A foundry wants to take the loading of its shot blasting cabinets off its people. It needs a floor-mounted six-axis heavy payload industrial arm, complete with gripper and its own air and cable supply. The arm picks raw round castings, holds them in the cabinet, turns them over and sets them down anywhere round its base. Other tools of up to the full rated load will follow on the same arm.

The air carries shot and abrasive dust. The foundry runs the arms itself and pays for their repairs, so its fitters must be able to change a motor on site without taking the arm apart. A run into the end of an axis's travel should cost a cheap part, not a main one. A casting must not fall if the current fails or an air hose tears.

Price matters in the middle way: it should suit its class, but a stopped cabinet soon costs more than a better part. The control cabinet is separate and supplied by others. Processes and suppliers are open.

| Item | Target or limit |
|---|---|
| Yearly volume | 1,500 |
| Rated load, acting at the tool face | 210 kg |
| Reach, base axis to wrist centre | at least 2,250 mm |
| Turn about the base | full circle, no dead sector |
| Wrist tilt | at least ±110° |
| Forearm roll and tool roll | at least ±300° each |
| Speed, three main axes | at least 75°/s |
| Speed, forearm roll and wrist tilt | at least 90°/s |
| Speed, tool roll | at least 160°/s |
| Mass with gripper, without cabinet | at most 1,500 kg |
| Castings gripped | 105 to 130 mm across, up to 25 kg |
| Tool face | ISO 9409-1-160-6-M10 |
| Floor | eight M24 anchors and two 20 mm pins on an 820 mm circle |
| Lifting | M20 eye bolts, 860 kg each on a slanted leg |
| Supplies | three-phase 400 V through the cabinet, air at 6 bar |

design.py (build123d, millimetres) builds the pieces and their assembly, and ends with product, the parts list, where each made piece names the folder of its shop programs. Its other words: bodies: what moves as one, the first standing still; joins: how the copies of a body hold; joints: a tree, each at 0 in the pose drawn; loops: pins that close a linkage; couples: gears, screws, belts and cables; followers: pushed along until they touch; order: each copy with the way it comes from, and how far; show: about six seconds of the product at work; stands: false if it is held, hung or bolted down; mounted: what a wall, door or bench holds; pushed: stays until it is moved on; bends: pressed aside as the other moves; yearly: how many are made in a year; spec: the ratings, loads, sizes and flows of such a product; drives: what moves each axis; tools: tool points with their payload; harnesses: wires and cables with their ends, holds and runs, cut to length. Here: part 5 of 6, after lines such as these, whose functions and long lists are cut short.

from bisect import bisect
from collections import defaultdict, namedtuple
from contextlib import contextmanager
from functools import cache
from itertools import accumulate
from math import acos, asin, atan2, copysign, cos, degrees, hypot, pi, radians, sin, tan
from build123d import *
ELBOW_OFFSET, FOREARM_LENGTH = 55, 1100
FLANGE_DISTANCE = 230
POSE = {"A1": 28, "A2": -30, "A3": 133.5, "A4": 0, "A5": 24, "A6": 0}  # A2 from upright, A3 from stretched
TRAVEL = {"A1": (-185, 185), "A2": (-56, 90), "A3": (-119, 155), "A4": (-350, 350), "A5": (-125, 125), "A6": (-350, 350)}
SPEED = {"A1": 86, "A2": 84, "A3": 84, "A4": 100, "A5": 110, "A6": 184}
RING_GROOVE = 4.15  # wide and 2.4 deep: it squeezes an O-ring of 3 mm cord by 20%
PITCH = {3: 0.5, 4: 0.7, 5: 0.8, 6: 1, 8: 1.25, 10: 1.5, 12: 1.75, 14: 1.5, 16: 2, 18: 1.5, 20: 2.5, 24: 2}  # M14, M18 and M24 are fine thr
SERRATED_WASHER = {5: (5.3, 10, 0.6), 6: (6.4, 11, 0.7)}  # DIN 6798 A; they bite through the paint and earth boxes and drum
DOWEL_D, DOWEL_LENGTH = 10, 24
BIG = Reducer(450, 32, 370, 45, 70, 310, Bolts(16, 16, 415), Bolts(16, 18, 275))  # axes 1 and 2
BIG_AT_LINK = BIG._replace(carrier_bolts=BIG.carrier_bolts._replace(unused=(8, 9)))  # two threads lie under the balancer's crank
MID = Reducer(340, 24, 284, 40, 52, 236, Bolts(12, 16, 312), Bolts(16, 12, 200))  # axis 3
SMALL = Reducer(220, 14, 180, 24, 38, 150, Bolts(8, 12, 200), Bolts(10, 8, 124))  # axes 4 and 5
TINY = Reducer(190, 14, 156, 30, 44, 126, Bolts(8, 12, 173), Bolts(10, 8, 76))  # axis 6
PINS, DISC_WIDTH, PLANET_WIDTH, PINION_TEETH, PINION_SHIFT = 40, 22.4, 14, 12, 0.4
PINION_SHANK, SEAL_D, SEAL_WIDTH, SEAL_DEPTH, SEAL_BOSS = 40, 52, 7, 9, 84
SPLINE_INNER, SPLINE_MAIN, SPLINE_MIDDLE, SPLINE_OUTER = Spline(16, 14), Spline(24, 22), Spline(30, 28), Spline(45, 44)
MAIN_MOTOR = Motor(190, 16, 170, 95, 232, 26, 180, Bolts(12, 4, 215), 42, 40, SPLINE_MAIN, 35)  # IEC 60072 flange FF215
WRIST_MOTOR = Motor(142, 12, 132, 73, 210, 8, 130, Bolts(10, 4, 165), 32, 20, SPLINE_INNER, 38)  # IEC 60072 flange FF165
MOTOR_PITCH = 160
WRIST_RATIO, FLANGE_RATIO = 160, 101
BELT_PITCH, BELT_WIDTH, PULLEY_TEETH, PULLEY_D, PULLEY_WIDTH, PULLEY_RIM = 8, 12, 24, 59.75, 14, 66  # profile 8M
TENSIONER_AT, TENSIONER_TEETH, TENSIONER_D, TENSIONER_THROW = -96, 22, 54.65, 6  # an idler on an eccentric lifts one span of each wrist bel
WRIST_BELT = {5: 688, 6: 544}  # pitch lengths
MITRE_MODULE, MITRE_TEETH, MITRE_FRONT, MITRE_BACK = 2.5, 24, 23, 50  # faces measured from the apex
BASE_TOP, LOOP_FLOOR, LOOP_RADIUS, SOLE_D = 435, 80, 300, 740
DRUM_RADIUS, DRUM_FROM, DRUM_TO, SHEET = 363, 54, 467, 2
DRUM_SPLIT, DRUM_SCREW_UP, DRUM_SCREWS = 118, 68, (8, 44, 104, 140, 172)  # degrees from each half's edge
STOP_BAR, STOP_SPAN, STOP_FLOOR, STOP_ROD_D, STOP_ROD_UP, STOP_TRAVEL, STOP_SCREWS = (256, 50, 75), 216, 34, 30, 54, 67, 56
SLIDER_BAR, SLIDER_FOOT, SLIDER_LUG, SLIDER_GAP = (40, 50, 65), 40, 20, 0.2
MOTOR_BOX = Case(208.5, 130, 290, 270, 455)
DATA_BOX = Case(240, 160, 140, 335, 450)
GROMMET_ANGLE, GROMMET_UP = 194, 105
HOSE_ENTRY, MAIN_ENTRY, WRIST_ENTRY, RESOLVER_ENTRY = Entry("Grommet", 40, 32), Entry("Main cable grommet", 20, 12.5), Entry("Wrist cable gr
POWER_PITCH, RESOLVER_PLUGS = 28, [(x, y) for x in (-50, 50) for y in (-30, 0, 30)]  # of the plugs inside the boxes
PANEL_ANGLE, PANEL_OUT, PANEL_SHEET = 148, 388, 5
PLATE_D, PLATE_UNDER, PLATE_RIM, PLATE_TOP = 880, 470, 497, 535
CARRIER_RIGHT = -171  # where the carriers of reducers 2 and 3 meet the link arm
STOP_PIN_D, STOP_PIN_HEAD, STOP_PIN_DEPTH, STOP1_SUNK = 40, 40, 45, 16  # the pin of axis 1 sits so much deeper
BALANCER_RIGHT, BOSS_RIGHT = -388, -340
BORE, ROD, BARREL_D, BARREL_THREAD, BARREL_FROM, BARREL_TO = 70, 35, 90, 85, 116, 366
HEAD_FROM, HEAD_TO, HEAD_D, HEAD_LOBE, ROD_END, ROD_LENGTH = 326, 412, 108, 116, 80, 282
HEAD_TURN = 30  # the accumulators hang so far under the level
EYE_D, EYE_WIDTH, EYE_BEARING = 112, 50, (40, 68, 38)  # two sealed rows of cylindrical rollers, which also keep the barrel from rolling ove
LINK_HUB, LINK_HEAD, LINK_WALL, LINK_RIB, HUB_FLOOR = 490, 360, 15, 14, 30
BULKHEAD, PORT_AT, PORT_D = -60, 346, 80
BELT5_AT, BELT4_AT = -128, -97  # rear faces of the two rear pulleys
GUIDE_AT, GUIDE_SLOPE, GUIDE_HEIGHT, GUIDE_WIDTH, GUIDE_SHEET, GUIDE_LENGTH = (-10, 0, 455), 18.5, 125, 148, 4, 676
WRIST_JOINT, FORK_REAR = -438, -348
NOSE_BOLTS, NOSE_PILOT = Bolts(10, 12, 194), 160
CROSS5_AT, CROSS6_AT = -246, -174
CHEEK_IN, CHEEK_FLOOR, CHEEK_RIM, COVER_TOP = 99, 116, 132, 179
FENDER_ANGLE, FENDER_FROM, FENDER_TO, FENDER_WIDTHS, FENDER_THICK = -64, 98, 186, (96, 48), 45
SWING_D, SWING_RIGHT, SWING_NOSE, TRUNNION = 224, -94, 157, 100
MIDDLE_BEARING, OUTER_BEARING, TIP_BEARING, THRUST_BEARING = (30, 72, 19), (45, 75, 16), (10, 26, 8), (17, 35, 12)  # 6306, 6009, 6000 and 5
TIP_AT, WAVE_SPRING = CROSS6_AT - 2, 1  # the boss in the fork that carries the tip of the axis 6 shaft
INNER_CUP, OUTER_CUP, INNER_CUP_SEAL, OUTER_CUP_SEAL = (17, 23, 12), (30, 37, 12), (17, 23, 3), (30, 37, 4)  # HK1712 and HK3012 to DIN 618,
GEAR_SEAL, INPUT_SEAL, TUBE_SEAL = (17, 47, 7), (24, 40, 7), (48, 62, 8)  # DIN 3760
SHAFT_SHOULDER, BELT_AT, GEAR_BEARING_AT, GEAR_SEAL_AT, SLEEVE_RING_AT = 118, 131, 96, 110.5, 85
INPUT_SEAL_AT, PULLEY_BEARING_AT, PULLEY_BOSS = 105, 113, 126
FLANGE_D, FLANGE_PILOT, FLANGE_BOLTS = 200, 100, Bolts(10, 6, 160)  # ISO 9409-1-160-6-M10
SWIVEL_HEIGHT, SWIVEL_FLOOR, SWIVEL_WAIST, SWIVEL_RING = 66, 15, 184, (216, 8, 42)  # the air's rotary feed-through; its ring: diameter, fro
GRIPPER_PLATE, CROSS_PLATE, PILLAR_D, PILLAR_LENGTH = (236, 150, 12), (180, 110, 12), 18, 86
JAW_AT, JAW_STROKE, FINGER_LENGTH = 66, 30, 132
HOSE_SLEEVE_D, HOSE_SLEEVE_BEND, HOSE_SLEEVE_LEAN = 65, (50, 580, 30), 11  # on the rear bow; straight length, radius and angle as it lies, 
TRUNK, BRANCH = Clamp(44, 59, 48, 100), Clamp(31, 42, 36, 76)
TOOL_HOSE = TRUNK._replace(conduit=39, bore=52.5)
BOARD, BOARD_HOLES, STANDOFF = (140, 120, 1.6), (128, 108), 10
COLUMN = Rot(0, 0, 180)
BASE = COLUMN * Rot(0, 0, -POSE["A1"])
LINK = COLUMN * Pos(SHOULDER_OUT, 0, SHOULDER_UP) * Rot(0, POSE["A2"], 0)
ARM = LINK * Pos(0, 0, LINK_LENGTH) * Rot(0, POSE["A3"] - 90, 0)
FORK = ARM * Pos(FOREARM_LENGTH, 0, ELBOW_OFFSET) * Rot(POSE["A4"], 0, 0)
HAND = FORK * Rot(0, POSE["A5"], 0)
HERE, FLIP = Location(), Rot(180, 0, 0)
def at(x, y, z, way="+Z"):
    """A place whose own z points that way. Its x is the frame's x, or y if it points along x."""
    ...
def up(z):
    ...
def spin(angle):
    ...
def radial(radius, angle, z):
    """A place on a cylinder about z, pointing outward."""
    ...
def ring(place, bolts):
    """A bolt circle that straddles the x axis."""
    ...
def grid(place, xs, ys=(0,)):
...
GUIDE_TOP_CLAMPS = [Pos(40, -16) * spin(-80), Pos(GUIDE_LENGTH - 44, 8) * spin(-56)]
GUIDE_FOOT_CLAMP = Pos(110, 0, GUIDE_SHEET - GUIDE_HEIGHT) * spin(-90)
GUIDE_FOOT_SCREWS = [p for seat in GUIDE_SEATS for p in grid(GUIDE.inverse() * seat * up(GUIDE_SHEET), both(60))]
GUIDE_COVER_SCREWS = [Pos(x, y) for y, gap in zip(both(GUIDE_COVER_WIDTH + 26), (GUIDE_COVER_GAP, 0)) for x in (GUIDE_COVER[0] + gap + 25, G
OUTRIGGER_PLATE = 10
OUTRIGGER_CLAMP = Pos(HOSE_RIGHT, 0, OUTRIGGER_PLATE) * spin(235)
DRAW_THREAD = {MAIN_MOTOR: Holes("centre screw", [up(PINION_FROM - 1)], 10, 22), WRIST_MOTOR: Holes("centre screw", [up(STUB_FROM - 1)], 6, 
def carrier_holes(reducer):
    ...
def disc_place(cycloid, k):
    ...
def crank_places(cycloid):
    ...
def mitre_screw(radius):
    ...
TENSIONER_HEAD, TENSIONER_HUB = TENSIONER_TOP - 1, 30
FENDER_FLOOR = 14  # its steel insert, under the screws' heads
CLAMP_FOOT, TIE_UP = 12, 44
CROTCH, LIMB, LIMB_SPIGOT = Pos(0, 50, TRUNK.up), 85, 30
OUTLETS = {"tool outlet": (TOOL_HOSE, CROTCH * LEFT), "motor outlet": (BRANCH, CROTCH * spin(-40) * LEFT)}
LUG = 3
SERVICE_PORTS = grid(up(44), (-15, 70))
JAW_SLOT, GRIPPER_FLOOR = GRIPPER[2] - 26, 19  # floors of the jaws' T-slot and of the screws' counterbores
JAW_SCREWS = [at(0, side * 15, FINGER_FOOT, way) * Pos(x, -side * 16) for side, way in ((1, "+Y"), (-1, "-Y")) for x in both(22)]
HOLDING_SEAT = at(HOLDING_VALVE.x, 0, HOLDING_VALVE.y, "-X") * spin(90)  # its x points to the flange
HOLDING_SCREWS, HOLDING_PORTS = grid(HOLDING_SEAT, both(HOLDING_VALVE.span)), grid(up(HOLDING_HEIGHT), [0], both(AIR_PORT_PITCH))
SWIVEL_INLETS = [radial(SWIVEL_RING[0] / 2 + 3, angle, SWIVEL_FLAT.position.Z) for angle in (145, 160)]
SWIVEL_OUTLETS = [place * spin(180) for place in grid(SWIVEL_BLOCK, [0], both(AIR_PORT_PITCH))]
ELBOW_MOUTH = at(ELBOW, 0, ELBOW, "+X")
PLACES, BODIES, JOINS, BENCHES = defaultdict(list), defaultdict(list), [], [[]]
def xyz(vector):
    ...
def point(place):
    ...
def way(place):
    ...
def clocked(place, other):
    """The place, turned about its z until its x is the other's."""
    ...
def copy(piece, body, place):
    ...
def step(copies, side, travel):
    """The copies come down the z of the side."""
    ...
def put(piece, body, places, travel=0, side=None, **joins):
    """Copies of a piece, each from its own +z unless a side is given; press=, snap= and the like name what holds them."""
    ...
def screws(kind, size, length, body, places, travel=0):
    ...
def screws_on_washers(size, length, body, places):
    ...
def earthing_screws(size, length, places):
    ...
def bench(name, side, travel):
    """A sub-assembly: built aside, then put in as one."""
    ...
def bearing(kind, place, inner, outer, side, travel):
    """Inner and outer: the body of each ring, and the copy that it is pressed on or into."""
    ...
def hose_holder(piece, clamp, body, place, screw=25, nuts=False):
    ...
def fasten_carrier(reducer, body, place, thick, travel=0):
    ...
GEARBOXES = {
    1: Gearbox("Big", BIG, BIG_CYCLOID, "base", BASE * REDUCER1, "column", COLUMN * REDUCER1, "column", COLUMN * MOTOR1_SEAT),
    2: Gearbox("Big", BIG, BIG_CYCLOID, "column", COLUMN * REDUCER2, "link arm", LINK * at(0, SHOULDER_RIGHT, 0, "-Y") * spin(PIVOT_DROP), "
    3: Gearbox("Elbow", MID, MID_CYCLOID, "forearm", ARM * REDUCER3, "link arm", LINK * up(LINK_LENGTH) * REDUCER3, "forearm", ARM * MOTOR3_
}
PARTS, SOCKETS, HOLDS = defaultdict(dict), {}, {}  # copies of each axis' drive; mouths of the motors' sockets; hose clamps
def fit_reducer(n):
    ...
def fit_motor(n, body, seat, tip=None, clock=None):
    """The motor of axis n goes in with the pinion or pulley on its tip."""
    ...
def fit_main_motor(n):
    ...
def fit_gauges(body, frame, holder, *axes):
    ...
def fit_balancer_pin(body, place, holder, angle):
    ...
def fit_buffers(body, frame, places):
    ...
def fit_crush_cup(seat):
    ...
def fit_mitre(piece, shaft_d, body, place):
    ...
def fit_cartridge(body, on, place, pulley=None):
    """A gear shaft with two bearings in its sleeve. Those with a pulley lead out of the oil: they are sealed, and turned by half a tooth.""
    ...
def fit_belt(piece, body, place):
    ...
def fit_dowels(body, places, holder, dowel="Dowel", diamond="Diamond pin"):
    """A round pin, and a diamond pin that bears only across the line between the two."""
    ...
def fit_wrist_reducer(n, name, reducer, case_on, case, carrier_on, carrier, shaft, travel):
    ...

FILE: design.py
def build_base():
    put("Base", "base", BASE)
    put("Oil plug", "base", [BASE * place for place in OIL_PLUGS["A1"]], 15)
    fit_reducer(1)
    HOLDS["base"] = hose_holder("Trunk clamp", TRUNK, "base", BASE * BASE_CLAMP)
    with bench("rear drum", BASE, 500):
        drum = put("Rear drum", "base", BASE * spin(DRUM_SPLIT))
        put("Clinch nut", "base", [BASE * place * up(-2 * SHEET) * FLIP for case in (MOTOR_BOX, DATA_BOX) for place in box_screws(case)], 5, press=drum)
        for entry, angle, z in cable_entries():
            put(entry.name, "base", BASE * radial(DRUM_RADIUS + SHEET / 2 - entry.hole / 100, angle, z), 10, snap=drum)
    fasten_drum(DRUM_SPLIT)


def build_stop():
    stop, rod = BASE * STOP, BASE * STOP * at(0, 0, STOP_ROD_UP, "+X")
    fit_dowels("base", [stop * place * up(-DOWEL_LENGTH / 2) for place in STOP_DOWELS], "Base-1")
    put("Stop bracket", "base", stop, 20)
    screws("Sunk screw", 16, 60, "base", [stop * place for place in STOP_BRACKET_HOLES[0].places])
    put("Stop slider", "slider", stop * up(STOP_FLOOR + SLIDER_GAP), 60)
    put("Stop buffer", "base", [rod * turn * up(-STOP_SPAN / 2) for turn in (HERE, FLIP)], 45, stop, press="Stop rod-1")
    put("Stop rod", "base", rod, 270, rod * FLIP)
    screws("Set screw", 5, 10, "base", stop * STOP_SCREW)


def fasten_drum(angle):
    earthing_screws(6, 12, [BASE * radial(DRUM_OUT, angle + hole, DRUM_SCREW_UP) for hole in DRUM_SCREWS])


def build_column():
    with bench("column", COLUMN, 120):
        column = put("Column", "column", COLUMN)
        put("Pinion seal", "column", [COLUMN * PINION_SEALS[n] * up(-SEAL_DEPTH) for n in (1, 2)], 30, press=column)
        fit_balancer_pin("column", COLUMN * PIVOT, column, PIVOT_KEEPER)
        fit_gauges("column", COLUMN, column, "A1", "A2")
        put("Oil plug", "column", [COLUMN * place for place in (FILLER, *OIL_PLUGS["A2"])], 15)
        put("Tie post", "column", COLUMN * BOWL_TIE, 15)
        fit_buffers("column", COLUMN, BUFFERS2)
        put("Warning plate", "column", COLUMN * WARNING_SEAT, 10)
        screws("Button screw", 5, 8, "column", [COLUMN * place * up(WARNING_PLATE[2]) for place in WARNING_SCREWS])
        HOLDS["loop"] = hose_holder("Trunk clamp", TRUNK, "column", COLUMN * LOOP_CLAMP)
        HOLDS["column"] = hose_holder("Trunk clamp", TRUNK, "column", COLUMN * COLUMN_CLAMP)
    fasten_carrier(BIG, "column", GEARBOXES[1].carrier, PLATE_TOP - BASE_TOP - BIG.height, 150)  # with a socket of 28 on a long extension, before the motor
    fit_main_motor(1)


def build_link_arm():
    fit_reducer(2)
    with bench("link arm", LINK * RIGHT, 80):
        link = put("Link arm", "link arm", LINK)
        put("Stop pin", "link arm", [LINK * place for place in LINK_PINS], STOP_PIN_DEPTH + 2, press=link)
        fit_balancer_pin("link arm", LINK * CRANK_PIN, link, CRANK_KEEPER)
        HOLDS["link"] = hose_holder("Conduit branch", TRUNK, "link arm", LINK * LINK_CLAMP)
        for name, (_, limb) in OUTLETS.items():
            HOLDS[name] = {**HOLDS["link"], "at": point(LINK * LINK_CLAMP * limb * up(LIMB)), "along": way(LINK * LINK_CLAMP * limb)}
        outlet = LINK * LINK_CLAMP * OUTLETS["tool outlet"][1] * up(LIMB)
        put("Hose sleeve", "link arm", outlet * spin(HOSE_SLEEVE_LEAN), LIMB_SPIGOT + 5, press=HOLDS["link"]["by"])
        HOLDS["elbow"] = hose_holder("Branch clamp", BRANCH, "link arm", LINK * ELBOW_CLAMP)
    fasten_carrier(BIG_AT_LINK, "link arm", GEARBOXES[2].carrier, HUB_FLOOR)
    fit_main_motor(2)


EYES = [pin * up(BOSS_RIGHT - BALANCER_RIGHT) for pin in (COLUMN * PIVOT, LINK * CRANK_PIN)]
CYLINDER, PLUNGER = (Plane(eye.position, x_dir=-Plane(eye).z_dir, z_dir=EYES[1].position - EYES[0].position).location * spin(HEAD_TURN) for eye in EYES)


def fit_eye(k, body, shank):
    eye = clocked(EYES[k], shank * Rot(0, -90, 0))
    with bench(f"eye {k + 1}", shank * FLIP, 32):
        name = put("Balancer eye", body, eye)
        bearing("Eye", eye * up(-EYE_BEARING[2] / 2), (("column", "link arm")[k], None), (body, name), eye, 48)  # the pin's cap clamps the inner ring
        put("Bore circlip 68", body, eye * up(EYE_BEARING[2] / 2), 10, snap=name)
    put("Locking screw", body, eye * EYE_LOCK * up(LOCKING_SCREW[1]), 16)


def wind_band(piece, body, place):
    BENCHES[-1].append({"put": [copy(piece, body, place)], "in_place": "wound"})


def build_balancer():
    with bench("balancer", EYES[0], 55):
        put("Balancer head", "barrel", CYLINDER)
        put("Rod seal", "barrel", CYLINDER * up(ROD_SEAL_AT + ROD_SEAL_GROOVE) * FLIP, 22, CYLINDER, snap="Balancer head-1")
        put("Wiper", "barrel", CYLINDER * up(WIPER_AT), 12)
        wind_band("Rod guide band", "barrel", CYLINDER * up(ROD_BAND_AT))
        with bench("plunger", PLUNGER * FLIP, 370):
            put("Piston rod", "plunger", PLUNGER)
            put("Stud seal", "plunger", PLUNGER * up(PISTON_AT - 3), 30, PLUNGER * FLIP)  # keeps the oil out of the piston's thread
            put("Piston", "plunger", PLUNGER * up(PISTON_AT), 32, PLUNGER * FLIP)
            put("Locking screw", "plunger", PLUNGER * up(PISTON_AT) * PISTON_LOCK * up(LOCKING_SCREW[1]), 26)
            put("Piston seal", "plunger", PLUNGER * up(PISTON_AT + PISTON_SEAL_AT), 28, PLUNGER * FLIP, snap="Piston-1")
            wind_band("Piston guide band", "plunger", PLUNGER * up(PISTON_AT + PISTON_BAND_AT))
        with bench("barrel", CYLINDER * FLIP, 270):
            put("Balancer barrel", "barrel", CYLINDER)
            put("Barrel seal", "barrel", CYLINDER * up(BARREL_TO - 8 + RING_GROOVE / 2), 10)
        put("Balancer cap", "barrel", CYLINDER, 32, CYLINDER * FLIP)
        put("Breather", "barrel", CYLINDER * VENT, 8)
        put("Eye nut", "barrel", CYLINDER * up(ROD_END), 44, CYLINDER * FLIP)
        fit_eye(0, "barrel", CYLINDER)
        fit_eye(1, "plunger", PLUNGER * FLIP)
        for piece, (port, size) in OIL_PORTS.items():
            put(f"Bonded seal M{size}", "barrel", CYLINDER * port, 6)
            put(piece, "barrel", CYLINDER * port * up(BONDED_SEAL[size][2]), 15)
    for eye, body in zip(EYES, ("column", "link arm")):
        put("Pin cap", body, eye * up(EYE_BEARING[2] / 2), 15)
        screws("Screw", 12, 30, body, eye * up(EYE_BEARING[2] / 2 + 6))
    put("Accumulator", "barrel", [CYLINDER * place for place in ACCUMULATORS], 18)


def build_forearm():
    with bench("forearm", ARM * LEFT, 80):
        arm = put("Forearm", "forearm", ARM)
        put("Pinion seal", "forearm", ARM * PINION_SEALS[3] * up(-SEAL_DEPTH), 25, press=arm)
        fit_gauges("forearm", ARM, arm, "A3", "A4")
        put("Oil plug", "forearm", [ARM * place for place in OIL_PLUGS["A3"]], 15)
        put("Port cap", "forearm", ARM * PORT, 14, press=arm)
        put("Hole plug", "forearm", [ARM * place * up(-24) for place in FOREARM_FEATURES[-1].places], 20, press=arm)
        put("Tie post", "forearm", ARM * ARM_TIE, 15)
        for seat in CUP_SEATS:
            fit_crush_cup(ARM * STOP3_RIB * seat)
        fit_reducer(3)
    fasten_carrier(MID, "link arm", GEARBOXES[3].carrier, HUB_FLOOR)
    fit_main_motor(3)


SHAFTS = clocked(ARM * AXIS4, FORK * AXIS6)
CROSS5, CROSS6 = FORK * Pos(CROSS5_AT, 0) * LEFT, FORK * Pos(CROSS6_AT, 0) * RIGHT
MITRE5, MITRE6 = (FORK * at(x, 0, 0, "-X") for x in (CROSS5_AT, CROSS6_AT))


def close_belt_room(n, side):
    idler = side * TENSIONERS[n]
    step([copy("Tensioner hub", "fork", idler), copy("Tensioner roller", f"tensioner {n}", idler)], side, 35)
    screws("Screw", 8, 40, "fork", idler * TENSIONER_SCREW * up(TENSIONER_HEAD))
    put("Cover gasket", "fork", side * up(CHEEK_RIM), 25)
    put("Belt cover", "fork", side, 25)
    screws("Screw", 6, 20, "fork", [side * up(COVER_FROM + COVER_FLANGE) * place for place in COVER_SCREWS])


def build_hand():
    with bench("hand", HAND * RIGHT, 240):
        housing = put("Swing housing", "hand", HAND)
        put("Oil plug", "hand", [HAND * place * up(-2) for place in OIL_PLUGS["hand"]], 15)
        put("Wrist buffer", "hand", [HAND * place for place in BUFFERS5], 15)
        fit_cartridge("input 6", "hand", HAND * AXIS6)
        fit_wrist_reducer(6, "Flange", TINY, "hand", HAND * REDUCER6, "flange", TOOL * up(SWING_NOSE - FLANGE_DISTANCE), HAND * REDUCER6, 40)
        fit_wrist_reducer(5, "Wrist", SMALL, "hand", HAND * REDUCER5, "fork", FORK * REDUCER5, FORK * REDUCER5, 30)
        bearing("Trunnion", HAND * RIGHT * up(CHEEK_IN), ("hand", housing), ("fork", None), HAND * RIGHT, 25)
        fit_cartridge("bend 6", "hand", HAND * RIGHT, "Bend pulley")
        with bench("tool flange", TOOL, 10):
            flange = put("Tool flange", "flange", TOOL)
            put("Flange cap", "flange", TOOL * up(CARRIER6), 15, TOOL * FLIP, press=flange)
        fasten_carrier(TINY, "flange", TOOL * up(SWING_NOSE - FLANGE_DISTANCE), FLANGE_WEB)
    # 44 kN in each screw press the casting with 200 MPa under its washer, and hold the peak torque by friction.
    screws_on_washers(10, 30, "fork", ring(FORK * LEFT * up(CHEEK_FLOOR), SMALL.carrier_bolts))


def build_drive_shafts():
    rear, front = (SHAFTS * seat for seat in END_SEATS)
    with bench("drive shafts", front, 190):
        middle = put("Middle shaft", "shaft 5", SHAFTS)
        put("Inner needle bearing", "shaft 5", SHAFTS * up(INNER_CUP_AT), 20, front, press=middle)
        put("Inner cup seal", "shaft 5", SHAFTS * up(INNER_CUP_AT - INNER_CUP_SEAL[2]), 8, front, press=middle)
        bearing("Middle", MITRE5 * up(MITRE_BACK), ("shaft 5", middle), ("fork", None), SHAFTS, 50)
        PARTS["shaft 5"]["gear"] = fit_mitre("Hollow mitre gear", relief_d(SPLINE_MIDDLE), "shaft 5", MITRE5)
        with bench("inner shaft", SHAFTS, 1040):
            shaft = put("Mitre shaft", "rotor 6", front)
            PARTS["rotor 6"]["gear"] = fit_mitre("Mitre gear", relief_d(SPLINE_INNER), "rotor 6", MITRE6)
            bearing("Tip", front * up(TIP_SHOULDER) * FLIP, ("rotor 6", shaft), ("fork", None), SHAFTS, 12)
            bearing("Thrust", front * up(THRUST_COLLAR), ("rotor 6", None), ("shaft 5", None), front, 60)
            put("Inner needle bearing", "shaft 5", SHAFTS * up(MIDDLE_END) * FLIP, 48, press=middle)
            inner = put("Inner shaft", "rotor 6", SHAFTS, END_SPIGOT + 2, front, press=shaft)
            end = put("Shaft end", "rotor 6", rear, END_SPIGOT + 2, front, press=inner)
            for seat, name in ((front, shaft), (rear, end)):
                put("Cross pin", "rotor 6", seat * END_PIN * up(-CROSS_PIN[1] / 2), 20, press=name)


def build_wrist():
    rear, left, right = SHAFTS * FLIP, FORK * LEFT, FORK * RIGHT
    put("Diamond pin", "forearm", ARM * NOSE_FACE * NOSE_DOWEL * up(-DOWEL_LENGTH / 2), 14, press="Forearm-1")
    with bench("wrist", SHAFTS, 870):
        fork = put("Fork", "fork", FORK)
        put("Oil plug", "fork", [FORK * place for place in OIL_PLUGS["fork"]], 15)
        put("Input seal", "fork", left * up(INPUT_SEAL_AT + INPUT_SEAL[2]) * FLIP, 30, left, press=fork)
        put("Wave spring", "fork", FORK * TIP_SEAT * up(-TIP_BEARING[2] - WAVE_SPRING), 190)
        build_drive_shafts()
        put("Bore circlip 72", "fork", FORK * MIDDLE_CLIP, 990, snap=fork)
        fit_cartridge("cross 5", "fork", CROSS5, "Cross pulley")
        carrier = clocked(FORK * REDUCER4, ARM * AXIS4)
        fit_wrist_reducer(4, "Wrist", SMALL, "fork", FORK * REDUCER4, "forearm", carrier, FORK * REDUCER4, 990)
        with bench("input housing", rear, 930):
            housing = put("Wrist input housing", "forearm", ARM * NOSE_FACE)
            put("Tube seal", "forearm", ARM * NOSE_FACE * up(CARRIER4 - TUBE_SEAL[2] - 1), 16, press=housing)
        fasten_carrier(SMALL, "forearm", carrier, WEB)
        with bench("outer shaft", rear, 960):
            outer = put("Outer shaft", "input 4", SHAFTS)
            put("Outer needle bearing", "input 4", SHAFTS * up(OUTER_CUP_AT), 20, rear, press=outer)
            put("Outer cup seal", "input 4", SHAFTS * up(OUTER_CUP_AT - OUTER_CUP_SEAL[2]), 8, rear, press=outer)
        build_hand()
        with bench("input pulley", left, 70):
            pulley = put("Input pulley", "input 5", left, press=PARTS[5]["eccentric"])
            bearing("Pulley", left * up(PULLEY_BEARING_AT), ("input 5", pulley), ("fork", None), right, 64)
        fit_belt("Belt 5", "fork", left * Pos(CROSS5_AT / 2, 0, BELT_AT + 1))
        close_belt_room(5, left)
        fit_dowels("fork", [right * place * up(-DOWEL_LENGTH / 2) for place in CHEEK_DOWELS], fork)
        with bench("cheek", right, 60):
            fit_gauges("fork", right, put("Cheek", "fork", right), "A5")
        screws_on_washers(12, 40, "fork", [right * up(CHEEK_FLOOR) * place for place in CHEEK_SCREWS])
        fit_cartridge("cross 6", "fork", CROSS6, "Cross pulley")
        fit_belt("Belt 6", "fork", right * Pos(CROSS6_AT / 2, 0, BELT_AT + 1))
        close_belt_room(6, right)
        put("Tie post", "fork", right * COVER_TIE, 15)
        put("Fender", "fork", right * FENDER, 50)
        screws("Screw", 8, 30, "fork", [right * FENDER * up(FENDER_FLOOR) * place for place in FENDER_SCREWS], FENDER_THICK + 20)
        fit_dowels("hand", grid(HAND * GAUGE_ARM * spin(90) * up(-GAUGE_DOWEL[1] / 2), both(GAUGE_DOWEL_SPAN)), "Swing housing-1", "Gauge dowel", "Gauge diamond pin")
        with bench("gauge arm", HAND * GAUGE_ARM, 60):
            fit_gauges("hand", HAND * GAUGE_ARM, put("Gauge arm", "hand", HAND * GAUGE_ARM), "A6")
        screws("Screw", 6, 20, "hand", [HAND * GAUGE_ARM * place for place in GAUGE_ARM_HOLES[0].places])
    heads = ARM * NOSE_FACE * up(14)
    for place in ring(heads, NOSE_BOLTS):  # these go in from the side, behind reducer 4, and take a spanner
        BENCHES[-1].append({"put": [copy("Hex bolt M10x35", "forearm", place)], "path": [xyz(Plane(place).z_dir * 36), xyz((place.position - heads.position) / 2)]})

def build_wrist_drives():
    rear = SHAFTS * FLIP
    bearing("Tube", SHAFTS * up(BULKHEAD), ("input 4", "Outer shaft-1"), ("forearm", None), rear, 155)
    put("Bore circlip 75", "forearm", SHAFTS * up(BULKHEAD) * FLIP, 140, snap="Forearm-1")
    for n, tube, body, face, clip, seat in ((4, "Outer", "input 4", BELT4_AT, SPLINE_OUTER.d, MOTOR4_SEAT), (5, "Middle", "shaft 5", BELT5_AT, SPLINE_MIDDLE.d, MOTOR5_SEAT)):
        put(f"{tube} pulley", body, SHAFTS * up(face), 125, rear)
        put(f"Circlip {clip}", body, SHAFTS * up(face) * FLIP, 100, snap=f"{tube} shaft-1")
        # The slack belt is hung on the tube's pulley from its open side; the motor's pulley then enters it, open side first.
        fit_belt("Motor belt", "forearm", ARM * at(face + 1, 0, (seat.position.Z + ELBOW_OFFSET) / 2, "+X") * spin(90))
        fit_motor(n, "forearm", ARM * seat, f"Motor pulley {n}")
    fit_motor(6, "forearm", ARM * MOTOR6_SEAT, clock=SHAFTS)


SWIVEL = TOOL * spin(-POSE["A6"])
GRIPPER_SEAT = TOOL * FRAME * up(GRIPPER_PLATE[2])
JAWS = [GRIPPER_SEAT * spin(angle) * Pos(JAW_AT, 0) for angle in (0, 180)]


def build_gripper():
    put("Diamond pin", "flange", TOOL * DOWEL * up(-DOWEL_LENGTH / 2), 14, press="Tool flange-1")
    step([copy("Swivel rotor", "flange", TOOL), copy("Swivel ring", "hand", SWIVEL)], TOOL, 55)
    screws("Screw", 10, 30, "flange", ring(TOOL * up(SWIVEL_FLOOR), FLANGE_BOLTS), SWIVEL_HEIGHT + 20)
    screws("Screw", 6, 16, "hand", HAND * GAUGE_ARM * STAY_SCREW)
    put("Elbow fitting", "flange", [TOOL * place for place in SWIVEL_OUTLETS], 10)
    fit_dowels("flange", [TOOL * FRAME * up(-14) * place for place in FRAME_DOWELS], "Swivel rotor-1")
    put("Gripper plate", "flange", TOOL * FRAME, 22)
    step([copy("Gripper body", "flange", GRIPPER_SEAT), *(copy("Gripper jaw", f"jaw {k}", jaw) for k, jaw in enumerate(JAWS, 1))], TOOL, 10)
    screws("Screw", 8, 30, "flange", [GRIPPER_SEAT * up(GRIPPER_FLOOR) * place for place in GRIPPER_SCREWS])
    put("Holding valve", "flange", GRIPPER_SEAT * HOLDING_SEAT, 10)
    screws("Button screw", 5, 8, "flange", [GRIPPER_SEAT * place * up(LUG) for place in HOLDING_SCREWS])
    put("Elbow fitting", "flange", [GRIPPER_SEAT * HOLDING_SEAT * place for place in HOLDING_PORTS], 10)
    put("Pillar", "flange", [GRIPPER_SEAT * place for place in FRAME_SCREWS], 20)
    put("Cross plate", "flange", GRIPPER_SEAT * up(PILLAR_LENGTH), 45)
    screws("Screw", 10, 130, "flange", [GRIPPER_SEAT * up(PILLAR_LENGTH + CROSS_PLATE[2]) * place for place in FRAME_SCREWS])
    for k, jaw in enumerate(JAWS, 1):
        fingers = [jaw * at(0, y, FINGER_FOOT, "-Y") for y in (-15, 15 + FINGER)]
        put("Finger", f"jaw {k}", fingers, 35, TOOL)
        screws("Screw", 8, 20, f"jaw {k}", [jaw * place * up(FINGER) for place in JAW_SCREWS])
        put("Grip pad", f"jaw {k}", [finger * place for finger in fingers for place in GRIP_PADS], 10)


def build_hose_guide():
    guide, outrigger = ARM * GUIDE, ARM * OUTRIGGER
    put("Outrigger", "forearm", outrigger, 20)
    screws("Screw", 8, 25, "forearm", grid(outrigger * up(OUTRIGGER_PLATE), both(50)))
    put("Tie post", "forearm", outrigger * OUTRIGGER_TIE, 15)
    HOLDS["outrigger"] = hose_holder("Branch clamp", BRANCH, "forearm", outrigger * OUTRIGGER_CLAMP, screw=20)
    with bench("hose guide", guide, 60):
        bracket = put("Guide bracket", "forearm", guide)
        put("Clinch nut", "forearm", [guide * place * up(-GUIDE_SHEET) * FLIP for place in GUIDE_COVER_SCREWS], 5, press=bracket)
        HOLDS["guide foot"] = hose_holder("Branch clamp", BRANCH, "forearm", guide * GUIDE_FOOT_CLAMP, nuts=True)
        HOLDS["guide"] = hose_holder("Tool hose clamp", TOOL_HOSE, "forearm", guide * GUIDE_TOP_CLAMPS[0], nuts=True)
        HOLDS["ring"] = hose_holder("Guide ring", TOOL_HOSE, "forearm", guide * GUIDE_TOP_CLAMPS[1], nuts=True)
    screws("Screw", 8, 16, "forearm", [guide * place for place in GUIDE_FOOT_SCREWS])


POWER_PLACE, DATA_PLACE = BASE * box_place(MOTOR_BOX), BASE * box_place(DATA_BOX)
BOARD_PLACE = DATA_PLACE * FLIP * up(STANDOFF)


def on_panel(fitting):
    return BASE * PANEL * Pos(fitting.x, fitting.y, PANEL_SHEET)


RING_SEAT, RING_TERMINAL = POWER_PLACE * EARTH_STUD * up(SHEET + SERRATED_WASHER[5][2]), 1


def foam_seal(piece, box, place):
    name = copy(piece, "base", place)
    JOINS.append([name, box, "glue"])
    BENCHES[-1].append({"put": [name], "in_place": "poured"})


def build_boxes():
    """Their cables are drawn out through the grommets to be plugged, and slide back as the boxes go on."""
    with bench("motor box", POWER_PLACE, 60):
        box = put("Motor box", "base", POWER_PLACE)
        put("Clinch nut", "base", [POWER_PLACE * place * up(-SHEET) * FLIP for place in POWER_SOCKET_SCREWS], 5, press=box)
        put("Earth stud", "base", POWER_PLACE * EARTH_STUD, 14, POWER_PLACE, press=box)
        foam_seal("Motor box seal", box, POWER_PLACE)
        put("Serrated washer M5", "base", POWER_PLACE * EARTH_STUD * up(SHEET), 12)
        put("Power socket", "base", POWER_PLACE, 15)
        screws("Button screw", 5, 8, "base", [POWER_PLACE * up(4) * place for place in POWER_SOCKET_SCREWS])
        put("Earth nut", "base", RING_SEAT * up(RING_TERMINAL), 12)
    with bench("data box", DATA_PLACE, 60):
        box = put("Data box", "base", DATA_PLACE)
        put("Clinch nut", "base", [DATA_PLACE * DATA_SOCKET * place * up(-SHEET) * FLIP for place in DATA_SOCKET_SCREWS], 5, press=box)
        put("Standoff", "base", [DATA_PLACE * place * FLIP for place in BOARD_SCREWS], 12, DATA_PLACE, press=box)
        foam_seal("Data box seal", box, DATA_PLACE)
        put("Resolver board", "base", BOARD_PLACE, 110)
        screws("Pan screw", 3, 6, "base", [BOARD_PLACE * up(BOARD[2]) * place for place in BOARD_SCREWS])
        put("Data socket", "base", DATA_PLACE * DATA_SOCKET, 10)
        screws("Button screw", 5, 8, "base", [DATA_PLACE * DATA_SOCKET * up(4) * place for place in DATA_SOCKET_SCREWS])


def build_valve_panel():
    put("Valve panel", "base", BASE * PANEL, 60)
    screws("Screw", 8, 16, "base", grid(BASE * PANEL_SEAT * up(PANEL_SHEET), both(90)))
    for piece, fittings in (("Wiring duct", DUCTS), ("Air regulator", [SERVICE_UNIT]), ("Solenoid valve", [VALVE]), ("Air inlet", [INLET]), ("Terminal box", [TERMINAL_BOX])):
        put(piece, "base", [on_panel(fitting) for fitting in fittings], 10)
    screws("Button screw", 5, 8, "base", [BASE * PANEL * place * up(LUG) for place in PANEL_THREADS.places])
    for piece, port in zip(("Shut off valve", "Pressure gauge"), SERVICE_PORTS):
        put(piece, "base", on_panel(SERVICE_UNIT) * port, 12)


def close_covers():
    """After the harness is laid."""
    earthing_screws(5, 8, [BASE * place for case in (MOTOR_BOX, DATA_BOX) for place in box_screws(case)])
    put("Front drum", "base", BASE * spin(DRUM_SPLIT + 180), 400, BASE * radial(0, DRUM_SPLIT + 270, 0))
    fasten_drum(DRUM_SPLIT + 180)
    put("Stop pin", "column", COLUMN * STOP1_PIN * up(-STOP1_SUNK), STOP_PIN_DEPTH + STOP1_SUNK + 2, press="Column-1")
    put("Guide cover", "forearm", ARM * GUIDE, 100)
    screws("Button screw", 5, 8, "forearm", [ARM * GUIDE * up(SHEET) * place for place in GUIDE_COVER_SCREWS])


for build in (build_base, build_stop, build_column, build_link_arm, build_balancer, build_forearm, build_wrist, build_wrist_drives, build_gripper, build_hose_guide, build_valve_panel, build_boxes, close_covers):
    build()


# ================================================================ Joints and drives
def joint(name, on, moves, place, kind="hinge", **more):
    return {"name": name, "type": kind, "on": on, "moves": moves, "at": point(place), "axis": way(place), **more}


def couple(follows, drive, between, **how):
    return {"follows": follows, "drive": drive, "between": between, **how}


LINKS = ["base", "column", "link arm", "forearm", "fork", "hand", "flange"]
AXES = dict(zip(TRAVEL, (COLUMN * CARRIER1, LINK * LEFT * up(CARRIER_RIGHT), ARM * LEFT * up(CARRIER_RIGHT), FORK * AXIS6 * up(FORK_REAR), HAND * LEFT, TOOL)))
JOINTS = [joint(axis, on, moves, AXES[axis], range=[limit - POSE[axis] for limit in TRAVEL[axis]]) for axis, on, moves in zip(AXES, LINKS, LINKS[1:])]
COUPLES = []


def gear_train(n):
    """The pinion turns three cranks, which swing two discs round inside the pins: one turn of a crank for each pin."""
    box, parts, axis = GEARBOXES[n], PARTS[n], f"A{n}"
    along = lambda place: Location(place.position, AXES[axis].orientation)
    cranks, moved = [box.carrier * place for place in crank_places(box.cycloid)], "carrier" if box.carrier_on == LINKS[n] else "case"
    ratio = PINS if moved == "carrier" else -PINS
    swing = sorted(ratio * (limit - POSE[axis]) for limit in TRAVEL[axis])
    JOINTS.extend(joint(f"crank {n}.{k}", box.carrier_on, f"crank {n}.{k}", along(place)) for k, place in enumerate(cranks, 1))
    JOINTS.extend(joint(f"disc {n}.{k + 1}", f"crank {n}.1", f"disc {n}.{k + 1}", along(cranks[0] * disc_place(box.cycloid, k)), range=swing) for k in (0, 1))
    JOINTS.append(joint(f"rotor {n}", box.motor_on, f"rotor {n}", along(box.seat)))
    COUPLES.extend(couple(f"disc {n}.{k}", axis, [name, parts[moved]], ratio=ratio, unit=True) for k, name in enumerate(parts["discs"], 1))
    COUPLES.extend(couple(f"crank {n}.{k}", f"disc {n}.1", [name, parts["discs"][0]], ratio=-1, unit=True) for k, name in enumerate(parts["cranks"], 1))
    spur = box.cycloid.planet_teeth / PINION_TEETH + (box.motor_on == box.case_on) / PINS
    COUPLES.append(couple(f"rotor {n}", f"crank {n}.1", [parts["tip"], parts["cranks"][0]], ratio=-spur))


for n in GEARBOXES:
    gear_train(n)

JOINTS += [joint(body, on, body, place) for body, on, place in (
    ("input 4", "forearm", SHAFTS), ("rotor 4", "forearm", ARM * MOTOR4_SEAT * FLIP),
    ("input 5", "fork", FORK * LEFT), ("cross 5", "fork", CROSS5), ("shaft 5", "fork", MITRE5), ("rotor 5", "forearm", ARM * MOTOR5_SEAT),
    ("input 6", "hand", HAND * AXIS6), ("bend 6", "hand", HAND * RIGHT), ("cross 6", "fork", CROSS6), ("rotor 6", "fork", MITRE6),
    ("tensioner 5", "fork", FORK * LEFT * TENSIONERS[5]), ("tensioner 6", "fork", FORK * RIGHT * TENSIONERS[6]))]
COUPLES += [
    couple("input 4", "A4", [PARTS[4]["eccentric"], PARTS[4]["case"]], ratio=WRIST_RATIO, unit=True),
    couple("rotor 4", "input 4", [PARTS[4]["tip"], "Outer pulley-1"], belt="Motor belt-1"),
    couple("input 5", "A5", [PARTS[5]["eccentric"], PARTS[5]["case"]], ratio=WRIST_RATIO, unit=True),
    couple("cross 5", "input 5", [PARTS["cross 5"]["pulley"], "Input pulley-1"], belt="Belt 5-1"),
    couple("shaft 5", "cross 5", [PARTS["shaft 5"]["gear"], PARTS["cross 5"]["gear"]], ratio=-1),
    couple("rotor 5", "shaft 5", [PARTS[5]["tip"], "Middle pulley-1"], belt="Motor belt-2"),
    couple("input 6", "A6", [PARTS[6]["eccentric"], PARTS[6]["carrier"]], ratio=-FLANGE_RATIO, unit=True),
    couple("bend 6", "input 6", [PARTS["bend 6"]["gear"], PARTS["input 6"]["gear"]], ratio=-1),
    couple("cross 6", "bend 6", [PARTS["cross 6"]["pulley"], PARTS["bend 6"]["pulley"]], belt="Belt 6-1"),
    couple("rotor 6", "cross 6", [PARTS["rotor 6"]["gear"], PARTS["cross 6"]["gear"]], ratio=-1),
    *(couple(f"tensioner {n}", f"cross {n}", [f"Tensioner roller-{n - 4}", PARTS[f"cross {n}"]["pulley"]], belt=f"Belt {n}-1") for n in (5, 6)),
    couple("jaw 2", "grip", ["Gripper jaw-2", "Gripper jaw-1"], ratio=1, unit=True),
]
JOINTS += [
    # The column's pin pushes the slider along from 175.7 degrees on, and onto a buffer at 185.2.
    joint("trailing stop", "base", "slider", BASE * STOP * at(0, 0, STOP_ROD_UP, "+X"), "slide", range=list(both(2 * STOP_TRAVEL))),
    joint("balancer swing", "column", "barrel", EYES[0]),
    joint("balancer stroke", "barrel", "plunger", PLUNGER, "slide"),
    joint("grip", "flange", "jaw 1", JAWS[0] * AXIS6, "slide", range=[-JAW_STROKE, 0]),
    joint("jaw 2", "flange", "jaw 2", JAWS[1] * AXIS6, "slide"),
]
# Weight and payload ask up to 9300 N m of axis 2. The balancer takes so much of it that 4200 at most are left for the motor.
TORQUE = {1: 6400, 2: 6400, 3: 5500, 4: 1300, 5: 1300, 6: 700}  # N m: 36 or 11 N m at the motor, times the ratio, less the gears' loss
DRIVES = [{"joint": f"A{n}", "by": [PARTS[n]["stator"], PARTS[n]["rotor"]], "rated": rated, "peak": 2.5 * rated, "speed": SPEED[f"A{n}"], "brake": True,
           **({"with": "A4"} if n > 4 else {})} for n, rated in TORQUE.items()]
DRIVES.append({"joint": "grip", "by": ["Gripper body-1", "Gripper jaw-1"], "rated": 1600, "peak": 1600, "speed": 100})


# ================================================================ Wiring
# The controller stands in a cabinet of its own; it fuses every rail, and its stop circuit, with the gate of the cell's fence,
# cuts the drives and lets the brakes fall. Each motor has its earth core, which shares its contacts with the cable's screen; a wire bonds the
# motor box to the power socket's earth contact, and the site's earth wire bolts to the foot. Rails:
#   3 x 400 V from six drives: power socket, then one cable to each motor. Rated torque takes 23 A on axes 1 to 3 and 8 A on axes 4 to 6;
#       the drives allow 2.5 times as much for a second, while an axis speeds up or brakes, and hold the mean to the rating
#   24 V, 1 A for each brake, from the cabinet's brake outputs: two cores of the same cable
#   24 V, 0.3 A and RS-422 for the resolver board: data socket, then the cabinet link
#   7 V at 8 kHz from the board for each resolver, with its sine, cosine and the winding's sensor: one cable to each motor
#   24 V, 0.13 A for the gripper's valve, which grips without current: terminal box, then the valve cable
#   24 V, 0.5 A for a tool's sensors: terminal box, then the spare cable, whose conduit hangs uncoupled under the forearm
#   6 bar: air inlet, regulator, valve, then two hoses to the rotary feed-through, and two from there to the gripper's holding valve
def plug(on, by, place, **more):
    return {"on": on, "by": by, "at": point(place), "out": way(place), "row": xyz(Plane(place).x_dir), **more}


def tie(post, bundle):
    place = PLACES["Tie post"][post - 1] * up(TIE_UP + bundle / 2)
    return {"tie": f"Tie post-{post}", "at": point(place), "along": way(place * LEFT)}


def led(frame, *points):
    return [point(frame * Pos(*p)) for p in points]


def round_base(*points):
    """Points given by radius, angle and height."""
    return [point(BASE * radial(*p)) for p in points]


def conduit(clamp, *via):
    return {"via": list(via), "cover": f"conduit {clamp.conduit}"}


def through_drum(entry):
    """Points on both sides of one of the drum's grommets."""
    _, angle, z = cable_entries()[entry]
    return round_base(*((DRUM_RADIUS + out, angle, z) for out in (20, 0, -20)))


def power_cable(n):
    """The main motors' M40 inserts have lettered contacts. In the wrist motors' M23, the third is the earth: it leads, and is bonded to the shell."""
    size, entry, amps, pins = (6, MAIN_ENTRY, 23, "U V PE + - W") if n <= 3 else (1.5, WRIST_ENTRY, 8, "1 2 3 4 5 6")
    cores = [("U", "black", amps), ("V", "brown", amps), ("PE", "green-yellow", 0), ("BRAKE_P", "red 1 mm2", 1), ("BRAKE_N", "blue 1 mm2", 1), ("W", "grey", amps)]
    return {"kind": f"4x{size} screened robot cable PTFE 600 V with a brake pair", "d": entry.cable, "from": f"p{n}", "to": f"m{n}",
            "cores": [[f"{net}{n}", str(k), pin, colour, load] for k, (pin, (net, colour, load)) in enumerate(zip(pins.split(), cores), 1)]}


def resolver_cable(n):
    """Four twisted pairs, and the screen's drain wire."""
    nets = (f"EXC_P{n}", f"EXC_N{n}", f"COS_P{n}", f"COS_N{n}", f"SIN_P{n}", f"SIN_N{n}", f"TEMP{n}", "GND", "SCREEN")
    return {"kind": "9x0.14 screened twisted-pair robot cable", "d": RESOLVER_ENTRY.cable, "from": f"r{n}", "to": f"e{n}",
            "cores": [[net, str(pin), str(pin), colour, 0.05] for pin, (net, colour) in enumerate(zip(nets, COLOURS), 1)]}


def air_hose(start, end):
    return {"kind": "blue PU hose", "d": 8, "from": start, "to": end}


COLOURS = ("white", "brown", "green", "yellow", "grey", "pink", "blue", "red", "black")
VALVE_PORTS = [on_panel(VALVE) * at(48, y, 30, "+X") for y in (-16, 0, 16)]
ENDS = {}
for n, (power, signal) in SOCKETS.items():
    ENDS[f"p{n}"] = plug("Power socket-1", "Powerpole 2x3", POWER_PLACE * Pos(0, POWER_PITCH * (n - 3.5), -12) * FLIP, keyed="each stands in line with its grommet", fitted_in_place=True)
    ENDS[f"r{n}"] = {"board": "Resolver board-1", "ref": f"J{n}", "keyed": "each stands in line with its grommet", "fitted_in_place": True}
    ENDS[f"m{n}"], ENDS[f"e{n}"] = plug(power[0], "M40 6" if n <= 3 else "M23 6", power[1], keyed="lengths"), plug(signal[0], "M23 12", signal[1], keyed="lengths")
for port, place, inlet in zip("ab", VALVE_PORTS, SWIVEL_INLETS):
    ENDS[f"valve {port}"] = plug("Solenoid valve-1", "fitting", place)
    ENDS[f"swivel {port}"] = plug("Swivel ring-1", "fitting", SWIVEL * inlet)
ENDS["terminals"] = plug("Terminal box-1", "M12 4", on_panel(TERMINAL_BOX) * at(27, -55, 22, "-Y"), keyed="B coding")
HOSE_END = ARM * Pos(575, 270, -282) * Rot(0, 50, 0)
ENDS["spare"] = {"by": "open", "body": "forearm", "at": point(HOSE_END), "out": way(HOSE_END)}
SPARE_CABLE = {"kind": "4x0.34 robot cable", "d": 5, "from": "terminals", "to": "spare", "amps": 0.5}

ROBOT_HARNESS = {
    "name": "Robot", "after": "Pressure gauge-1", "ends": ENDS,
    "holds": {**HOLDS, "bowl": tie(1, 18), "arm": tie(2, 28), "wrist": tie(3, 18), "air": tie(4, 18)},
    "runs": [
        *([f"p{n}", 430 + 13 * n, *through_drum(n), *round_base((295, 195, 175 + 22 * n), (300, 170, 134 + 6 * n)), "base"] for n in SOCKETS),
        *([f"r{n}", 615 if n <= 3 else 685, *through_drum(6 + n), *round_base((285, 226, 320), (255, 200, 230), (290, 168, 145)), "base"] for n in SOCKETS),
        *([f"valve {port}", length, *round_base((475, 177, 112), (445, GROMMET_ANGLE - 1, 104), (365, GROMMET_ANGLE, GROMMET_UP - 4), (305, 178, 112)), "base"]
          for port, length in zip("ab", (725, 740))),
        ["terminals", 550, *round_base((481, 179, 170), (455, GROMMET_ANGLE - 2, 112), (365, GROMMET_ANGLE, GROMMET_UP + 4), (305, 178, 116)), "base"],
        conduit(TRUNK, "base", 1660, *round_base((295, 120, 118), (290, 80, 118), (290, 38, 128), (290, 10, 270), (290, 38, 415), (290, 85, 425), (292, 130, 425)), "loop"),
        *(["loop", length, *led(COLUMN, (-288, 25, 540), (-250, 70, 690)), end] for end, length in (("m1", 575), ("e1", 545))),
        {"via": ["loop", 450, *led(COLUMN, (-285, 30, 520), (-225, 105, 600)), "bowl"], "cover": "braid"},
        *(["bowl", length, *led(COLUMN, (40, 140, 615), (168, 112, 600), (280, 170, 640)), end] for end, length in (("m2", 525), ("e2", 640))),
        conduit(TRUNK, "loop", 760, *led(COLUMN, (-284, -30, 520), (-215, -160, 595), (-130, -290, 590)), "column"),
        conduit(TRUNK, "column", 1040, *led(COLUMN, (330, -365, 605), (520, -385, 790), (470, -385, 1010)), "link"),
        ["link", 131, "motor outlet"], ["link", 137, "tool outlet"],
        conduit(BRANCH, "motor outlet", 223, "elbow"),
        conduit(BRANCH, "elbow", 1200, *led(LINK, (-20, -400, 880), (30, -580, 1040), (220, -620, 1010)), "outrigger"),
        conduit(BRANCH, "outrigger", 685, *led(ARM, (415, -240, 225), (370, -90, 245), (250, -20, 280)), "guide foot"),
        {"via": ["guide foot", 395, *led(ARM, (-60, 0, 400), (-130, 80, 390)), "arm"], "cover": "braid"},
        *(["arm", length, end] for end, length in dict(m3=400, e3=290, m4=410, e4=500, m5=400, e5=200, m6=245, e6=350).items()),
        conduit(TOOL_HOSE, "tool outlet", 1735, *led(LINK, (-190, -375, 480), (-300, -360, 670), (-370, -360, 840), (-320, -360, 1010), (-150, -330, 1190), (25, -230, 1370), (200, -90, 1470)), "guide"),
        conduit(TOOL_HOSE, "guide", 612, "ring"),
        conduit(TOOL_HOSE, "ring", 760, *led(ARM, (680, 150, 200), (695, 230, 22), (700, 255, -120)), "spare"),
        # The gripper's two hoses run along the forearm's right side. A conduit keeps their bow for axis 4 level and off the cell; from the belt cover they span axis 5
        {"via": ["guide", 605, *led(ARM, (150, -45, 445), (165, -100, 400), (220, -100, 280), (290, -85, 160)), "air"], "cover": "braid"},
        {"via": ["air", 1300, *led(ARM, (470, -330, 130), (560, -560, 150), (700, -480, 130), (740, -280, 90)), "wrist"], "cover": "conduit 21"},
        *({"via": ["wrist", 600, f"swivel {port}"], "cover": "braid"} for port in "ab"),
    ],
    "cables": [*(cable(n) for cable in (power_cable, resolver_cable) for n in SOCKETS), *(air_hose(f"valve {port}", f"swivel {port}") for port in "ab"), SPARE_CABLE],
}
CABINET_LINK = {
    "name": "Cabinet link", "after": "Data socket-1",
    "ends": {"board": {"board": "Resolver board-1", "ref": "J7"}, "socket": plug("Data socket-1", "solder", DATA_PLACE * DATA_SOCKET * up(-8) * FLIP, pitch=2.5)},
    "runs": [{"via": ["board", 160, "socket"], "cover": "twisted"}],
    "wires": [[net, f"board.{pin}", f"socket.{pin}", f"AWG24 {colour}", 0.3] for pin, (net, colour) in enumerate(zip(("+24V", "GND", "TX_P", "TX_N", "RX_P", "RX_N"), COLOURS), 1)],
}
EARTH_WIRE = {
    "name": "Earth wire", "after": "Power socket-1",
    "ends": {"socket": plug("Power socket-1", "ferrule", POWER_PLACE * at(POWER_SOCKET[0] / 2, -40, -8, "+X")),
             "stud": {"on": "Earth stud-1", "by": "ring M5", "at": point(RING_SEAT), "out": way(POWER_PLACE * LEFT), "row": way(RING_SEAT)}},
    "runs": [["socket", 85, "stud"]],
    "wires": [["PE", "socket.1", "stud.1", "4 mm2 green-yellow"]],
}


def jumper(name, cable, start, length, end, *points):
    """One cable or hose on the valve panel."""
    return {"name": name, "after": "Pressure gauge-1", "ends": {"a": start, "b": end}, "runs": [["a", length, *led(BASE * PANEL, *points), "b"]], "cables": [cable]}


def tool_hose(n):
    """From an elbow on the feed-through to the one that faces it on the holding valve."""
    ends = {end: plug(on, "fitting", PLACES["Elbow fitting"][k - 1] * ELBOW_MOUTH, drawn=f"Elbow fitting-{k}") for end, on, k in (("a", "Swivel rotor-1", n), ("b", "Holding valve-1", n + 2))}
    return {"name": f"Tool air {n}", "after": "Elbow fitting-4", "ends": ends, "runs": [["a", 46, "b"]], "cables": [air_hose("a", "b")]}


VALVE_CABLE = {"kind": "2x0.5 cable", "d": 5, "from": "a", "to": "b", "cores": [["GRIP", "1", "1", "brown", 0.13], ["0V", "2", "3", "blue", 0.13]]}
HARNESSES = [
    ROBOT_HARNESS, CABINET_LINK, EARTH_WIRE, tool_hose(1), tool_hose(2),
    jumper("Air supply", air_hose("a", "b"), plug("Air inlet-1", "fitting", on_panel(INLET) * at(0, 26, 50, "+Y")), 235,
           plug("Air regulator-1", "fitting", on_panel(SERVICE_UNIT) * at(-104, 0, 28, "-X"))),
    jumper("Valve air", air_hose("a", "b"), plug("Air regulator-1", "fitting", on_panel(SERVICE_UNIT) * at(104, 0, 28, "+X")), 315,
           plug("Solenoid valve-1", "fitting", VALVE_PORTS[2]), (158, 270, 55), (130, 175, 48)),
    jumper("Valve cable", VALVE_CABLE, plug("Terminal box-1", "M12 4", on_panel(TERMINAL_BOX) * at(0, -55, 22, "-Y")), 315,
           plug("Solenoid valve-1", "M8 3", on_panel(VALVE) * at(-7, 0, 56, "+X")), (150, 130, 60)),
]


# ================================================================ Pieces
ORANGE, BLACK, GREY, LIGHT = "#e2500f paint", "#17181a paint", "#6f7477 paint", "#b9bcbb paint"


def threads(turning):
    return [{"male": t.male, "d": t.d, "pitch": t.pitch, "from": [0, 0, t.z0], "to": [0, 0, t.z1]} for t in turning.threads]


def thread(places, size, length, male=False):
    """Threads that go down from their places."""
    return [{"male": male, "d": size, "pitch": PITCH[size], "from": point(place), "to": point(place * up(-length))} for place in places]


def made(material, finish, *names, **more):
    return {name: {"folder": name.lower().replace(" ", "_"), "material": material, "finish": finish, **more} for name in names}


def bought(name, finish, grams, material="steel", **more):
    return {"bought": name, "finish": finish, "material": material, "grams": grams, **more}


def ball_bearing(kind, name, grams):
    return {f"{kind} inner ring": bought(name, "steel", round(0.35 * grams)), f"{kind} outer ring": bought(name, "steel", round(0.65 * grams))}


def servo_parts(kind, motor, name, cover, grams):
    holes = thread(DRAW_THREAD[motor].places, DRAW_THREAD[motor].d, DRAW_THREAD[motor].depth)
    parts = {"stator": BLACK, "rotor": "steel", "brake": "steel", "resolver": "copper", "motor cover": cover, "motor socket": "nickel"}
    parts |= {"power socket": "nickel"} if motor is MAIN_MOTOR else {"motor cap": "black plastic"}
    return {f"{kind} {part}": bought(name, finish, mass, **({"threads": holes} if part == "rotor" else {})) for (part, finish), mass in zip(parts.items(), grams)}


def reducer_parts(kind, reducer, name, grams, paint=BLACK):
    holes = carrier_holes(reducer)
    parts = {f"{kind} {part}": bought(name, paint if part == "case" else "steel", mass) for part, mass in grams.items()}
    parts[f"{kind} carrier"]["threads"] = thread(holes.places, holes.d, holes.depth)
    for seal in (name for name in parts if name.endswith("seal")):
        parts[seal].update(finish="black rubber", material="rubber NBR")
    return parts


BIG_NAME, ELBOW_NAME = "cycloidal reducer 7000 N m, 1:211", "cycloidal reducer 5500 N m, 1:181"
WRIST_NAME, FLANGE_NAME = f"cycloidal reducer 1400 N m, 1:{WRIST_RATIO}, hollow shaft", f"cycloidal reducer 750 N m, 1:{FLANGE_RATIO}"
GRIPPER_NAME = "pneumatic gripper cylinder with rack and pinion, 1600 N at 6 bar"
SWIVEL_NAME = "rotary feed-through for a robot flange of 160, two air ways, 10 bar"
PIECES = {
    **made("ductile iron", ORANGE, "Base", "Column", "Link arm"),
    **made("aluminium A356", ORANGE, "Forearm", "Fork", "Cheek", "Belt cover", "Swing housing"),
    **made("structural steel S355", BLACK, "Front drum", "Rear drum"),
    **made("steel DC01", BLACK, "Motor box", "Data box"),
    **made("structural steel S355", GREY, "Valve panel"),
    **made("aluminium 5052-H32", GREY, "Guide bracket"),
    **made("aluminium 5052-H32", LIGHT, "Guide cover"),
    **made("alloy steel 42CrMo4", ORANGE, "Stop bracket"),
    **made("structural steel S355", "zinc steel", "Outrigger", "Finger", "Gauge arm"),
    **made("alloy steel 42CrMo4", "blackened steel", "Stop rod", "Stop pin"),
    **made("steel C45", "blackened steel", "Stop slider", "Zeroing cartridge", "Pin cap", "Cartridge sleeve",
           "Motor pulley 4", "Motor pulley 5", "Outer pulley", "Middle pulley", "Input pulley", "Cross pulley", "Bend pulley"),
    **made("case-hardening steel 16MnCr5", "steel", "Pinion 1", "Pinion 2", "Pinion 3"),
    **made("alloy steel 42CrMo4", "steel", "Outer shaft", "Inner shaft", "Gear shaft", "Balancer pin"),
    **made("bearing steel 100Cr6", "steel", "Middle shaft", "Shaft end", "Mitre shaft"),
    **made("ductile iron", ORANGE, "Wrist input housing"),
    **made("steel C45", "blackened steel", "Tool flange"),
    **made("aluminium 6061-T6", "aluminium", "Gripper plate"),
    **made("steel C45", BLACK, "Balancer cap", threads=threads(CAP)),
    **made("structural steel S355", BLACK, "Balancer barrel", threads=threads(BARREL)),
    **made("ductile iron", BLACK, "Balancer head", threads=threads(HEAD)),
    **made("ductile iron", BLACK, "Balancer eye", threads=thread(EYE_FEATURES[-1].places, 24, 31)),
    **made("steel C45", "chrome", "Piston rod", threads=threads(PISTON_ROD)),

    **made("cast iron", "steel", "Piston", threads=threads(PISTON)),
    **made("FR4", "green", "Resolver board"),
    **made("mild steel S235", "zinc steel", "Crush cup", "Cup lid"),
    **made("aluminium 6061-T6", "aluminium", "Cross plate", "Pillar"),
    **servo_parts("Main", MAIN_MOTOR, "AC servo motor 400 V, 36 N m and 23 A at standstill, 3000 rpm, with brake and resolver", BLACK, (18500, 7600, 2300, 300, 1100, 100, 250)),
    **servo_parts("Wrist", WRIST_MOTOR, "AC servo motor 400 V, 11 N m and 8 A at standstill, 3000 rpm, with brake and resolver", GREY, (7600, 3400, 1100, 280, 400, 100, 20)),
    **reducer_parts("Big", BIG, BIG_NAME, {"case": 27000, "carrier": 38000, "crankshaft": 3800, "first disc": 8500, "second disc": 8500, "inner ring": 1000, "outer ring": 2000, "lip seal": 300,
                                           "spigot seal": 10, "face seal": 7}),
    **reducer_parts("Elbow", MID, ELBOW_NAME, {"case": 10500, "carrier": 15500, "crankshaft": 1700, "first disc": 5500, "second disc": 5500, "inner ring": 450, "outer ring": 950, "lip seal": 150,
                                               "spigot seal": 8, "face seal": 5}),
    **reducer_parts("Wrist", SMALL, WRIST_NAME, {"case": 4900, "carrier": 6600, "spigot seal": 5, "face seal": 2}, ORANGE),
    **reducer_parts("Flange", TINY, FLANGE_NAME, {"case": 4200, "carrier": 5200, "spigot seal": 4, "face seal": 1.4}),
    "Eccentric shaft 4": bought(WRIST_NAME, "steel", 830),
    "Eccentric shaft 5": bought(WRIST_NAME, "steel", 1400),
    "Eccentric shaft 6": bought(FLANGE_NAME, "steel", 700),
    "Mitre gear": bought("mitre gear, module 2.5, 24 teeth, hardened, bore DIN 5480 N16x1", "steel", 340, threads=thread([mitre_screw(22)], 5, 14)),
    "Hollow mitre gear": bought("mitre gear, module 2.5, 24 teeth, hardened, bore DIN 5480 N30x1", "steel", 260, threads=thread([mitre_screw(22)], 5, 7)),
    **{name: bought(f"high-power toothed belt with carbon cords, {length}-8M-{BELT_WIDTH}", "black rubber", length // 12, "rubber CR")
       for name, length in (("Motor belt", 2 * MOTOR_PITCH + PULLEY_TEETH * BELT_PITCH), ("Belt 5", WRIST_BELT[5]), ("Belt 6", WRIST_BELT[6]))},
    **{f"Tensioner {part}": bought(f"toothed idler 8M, {TENSIONER_TEETH} teeth, on a sealed eccentric hub", "steel", grams) for part, grams in (("hub", 165), ("roller", 125))},
    **ball_bearing("Gear", "BEARING 6203", 65),
    **ball_bearing("Pulley", "ball bearing 25 x 47 x 12, 6005-2RS", 80),
    **ball_bearing("Tip", "ball bearing 10 x 26 x 8, 6000", 19),
    **ball_bearing("Thrust", "thrust ball bearing 17 x 35 x 12, 51203", 50),
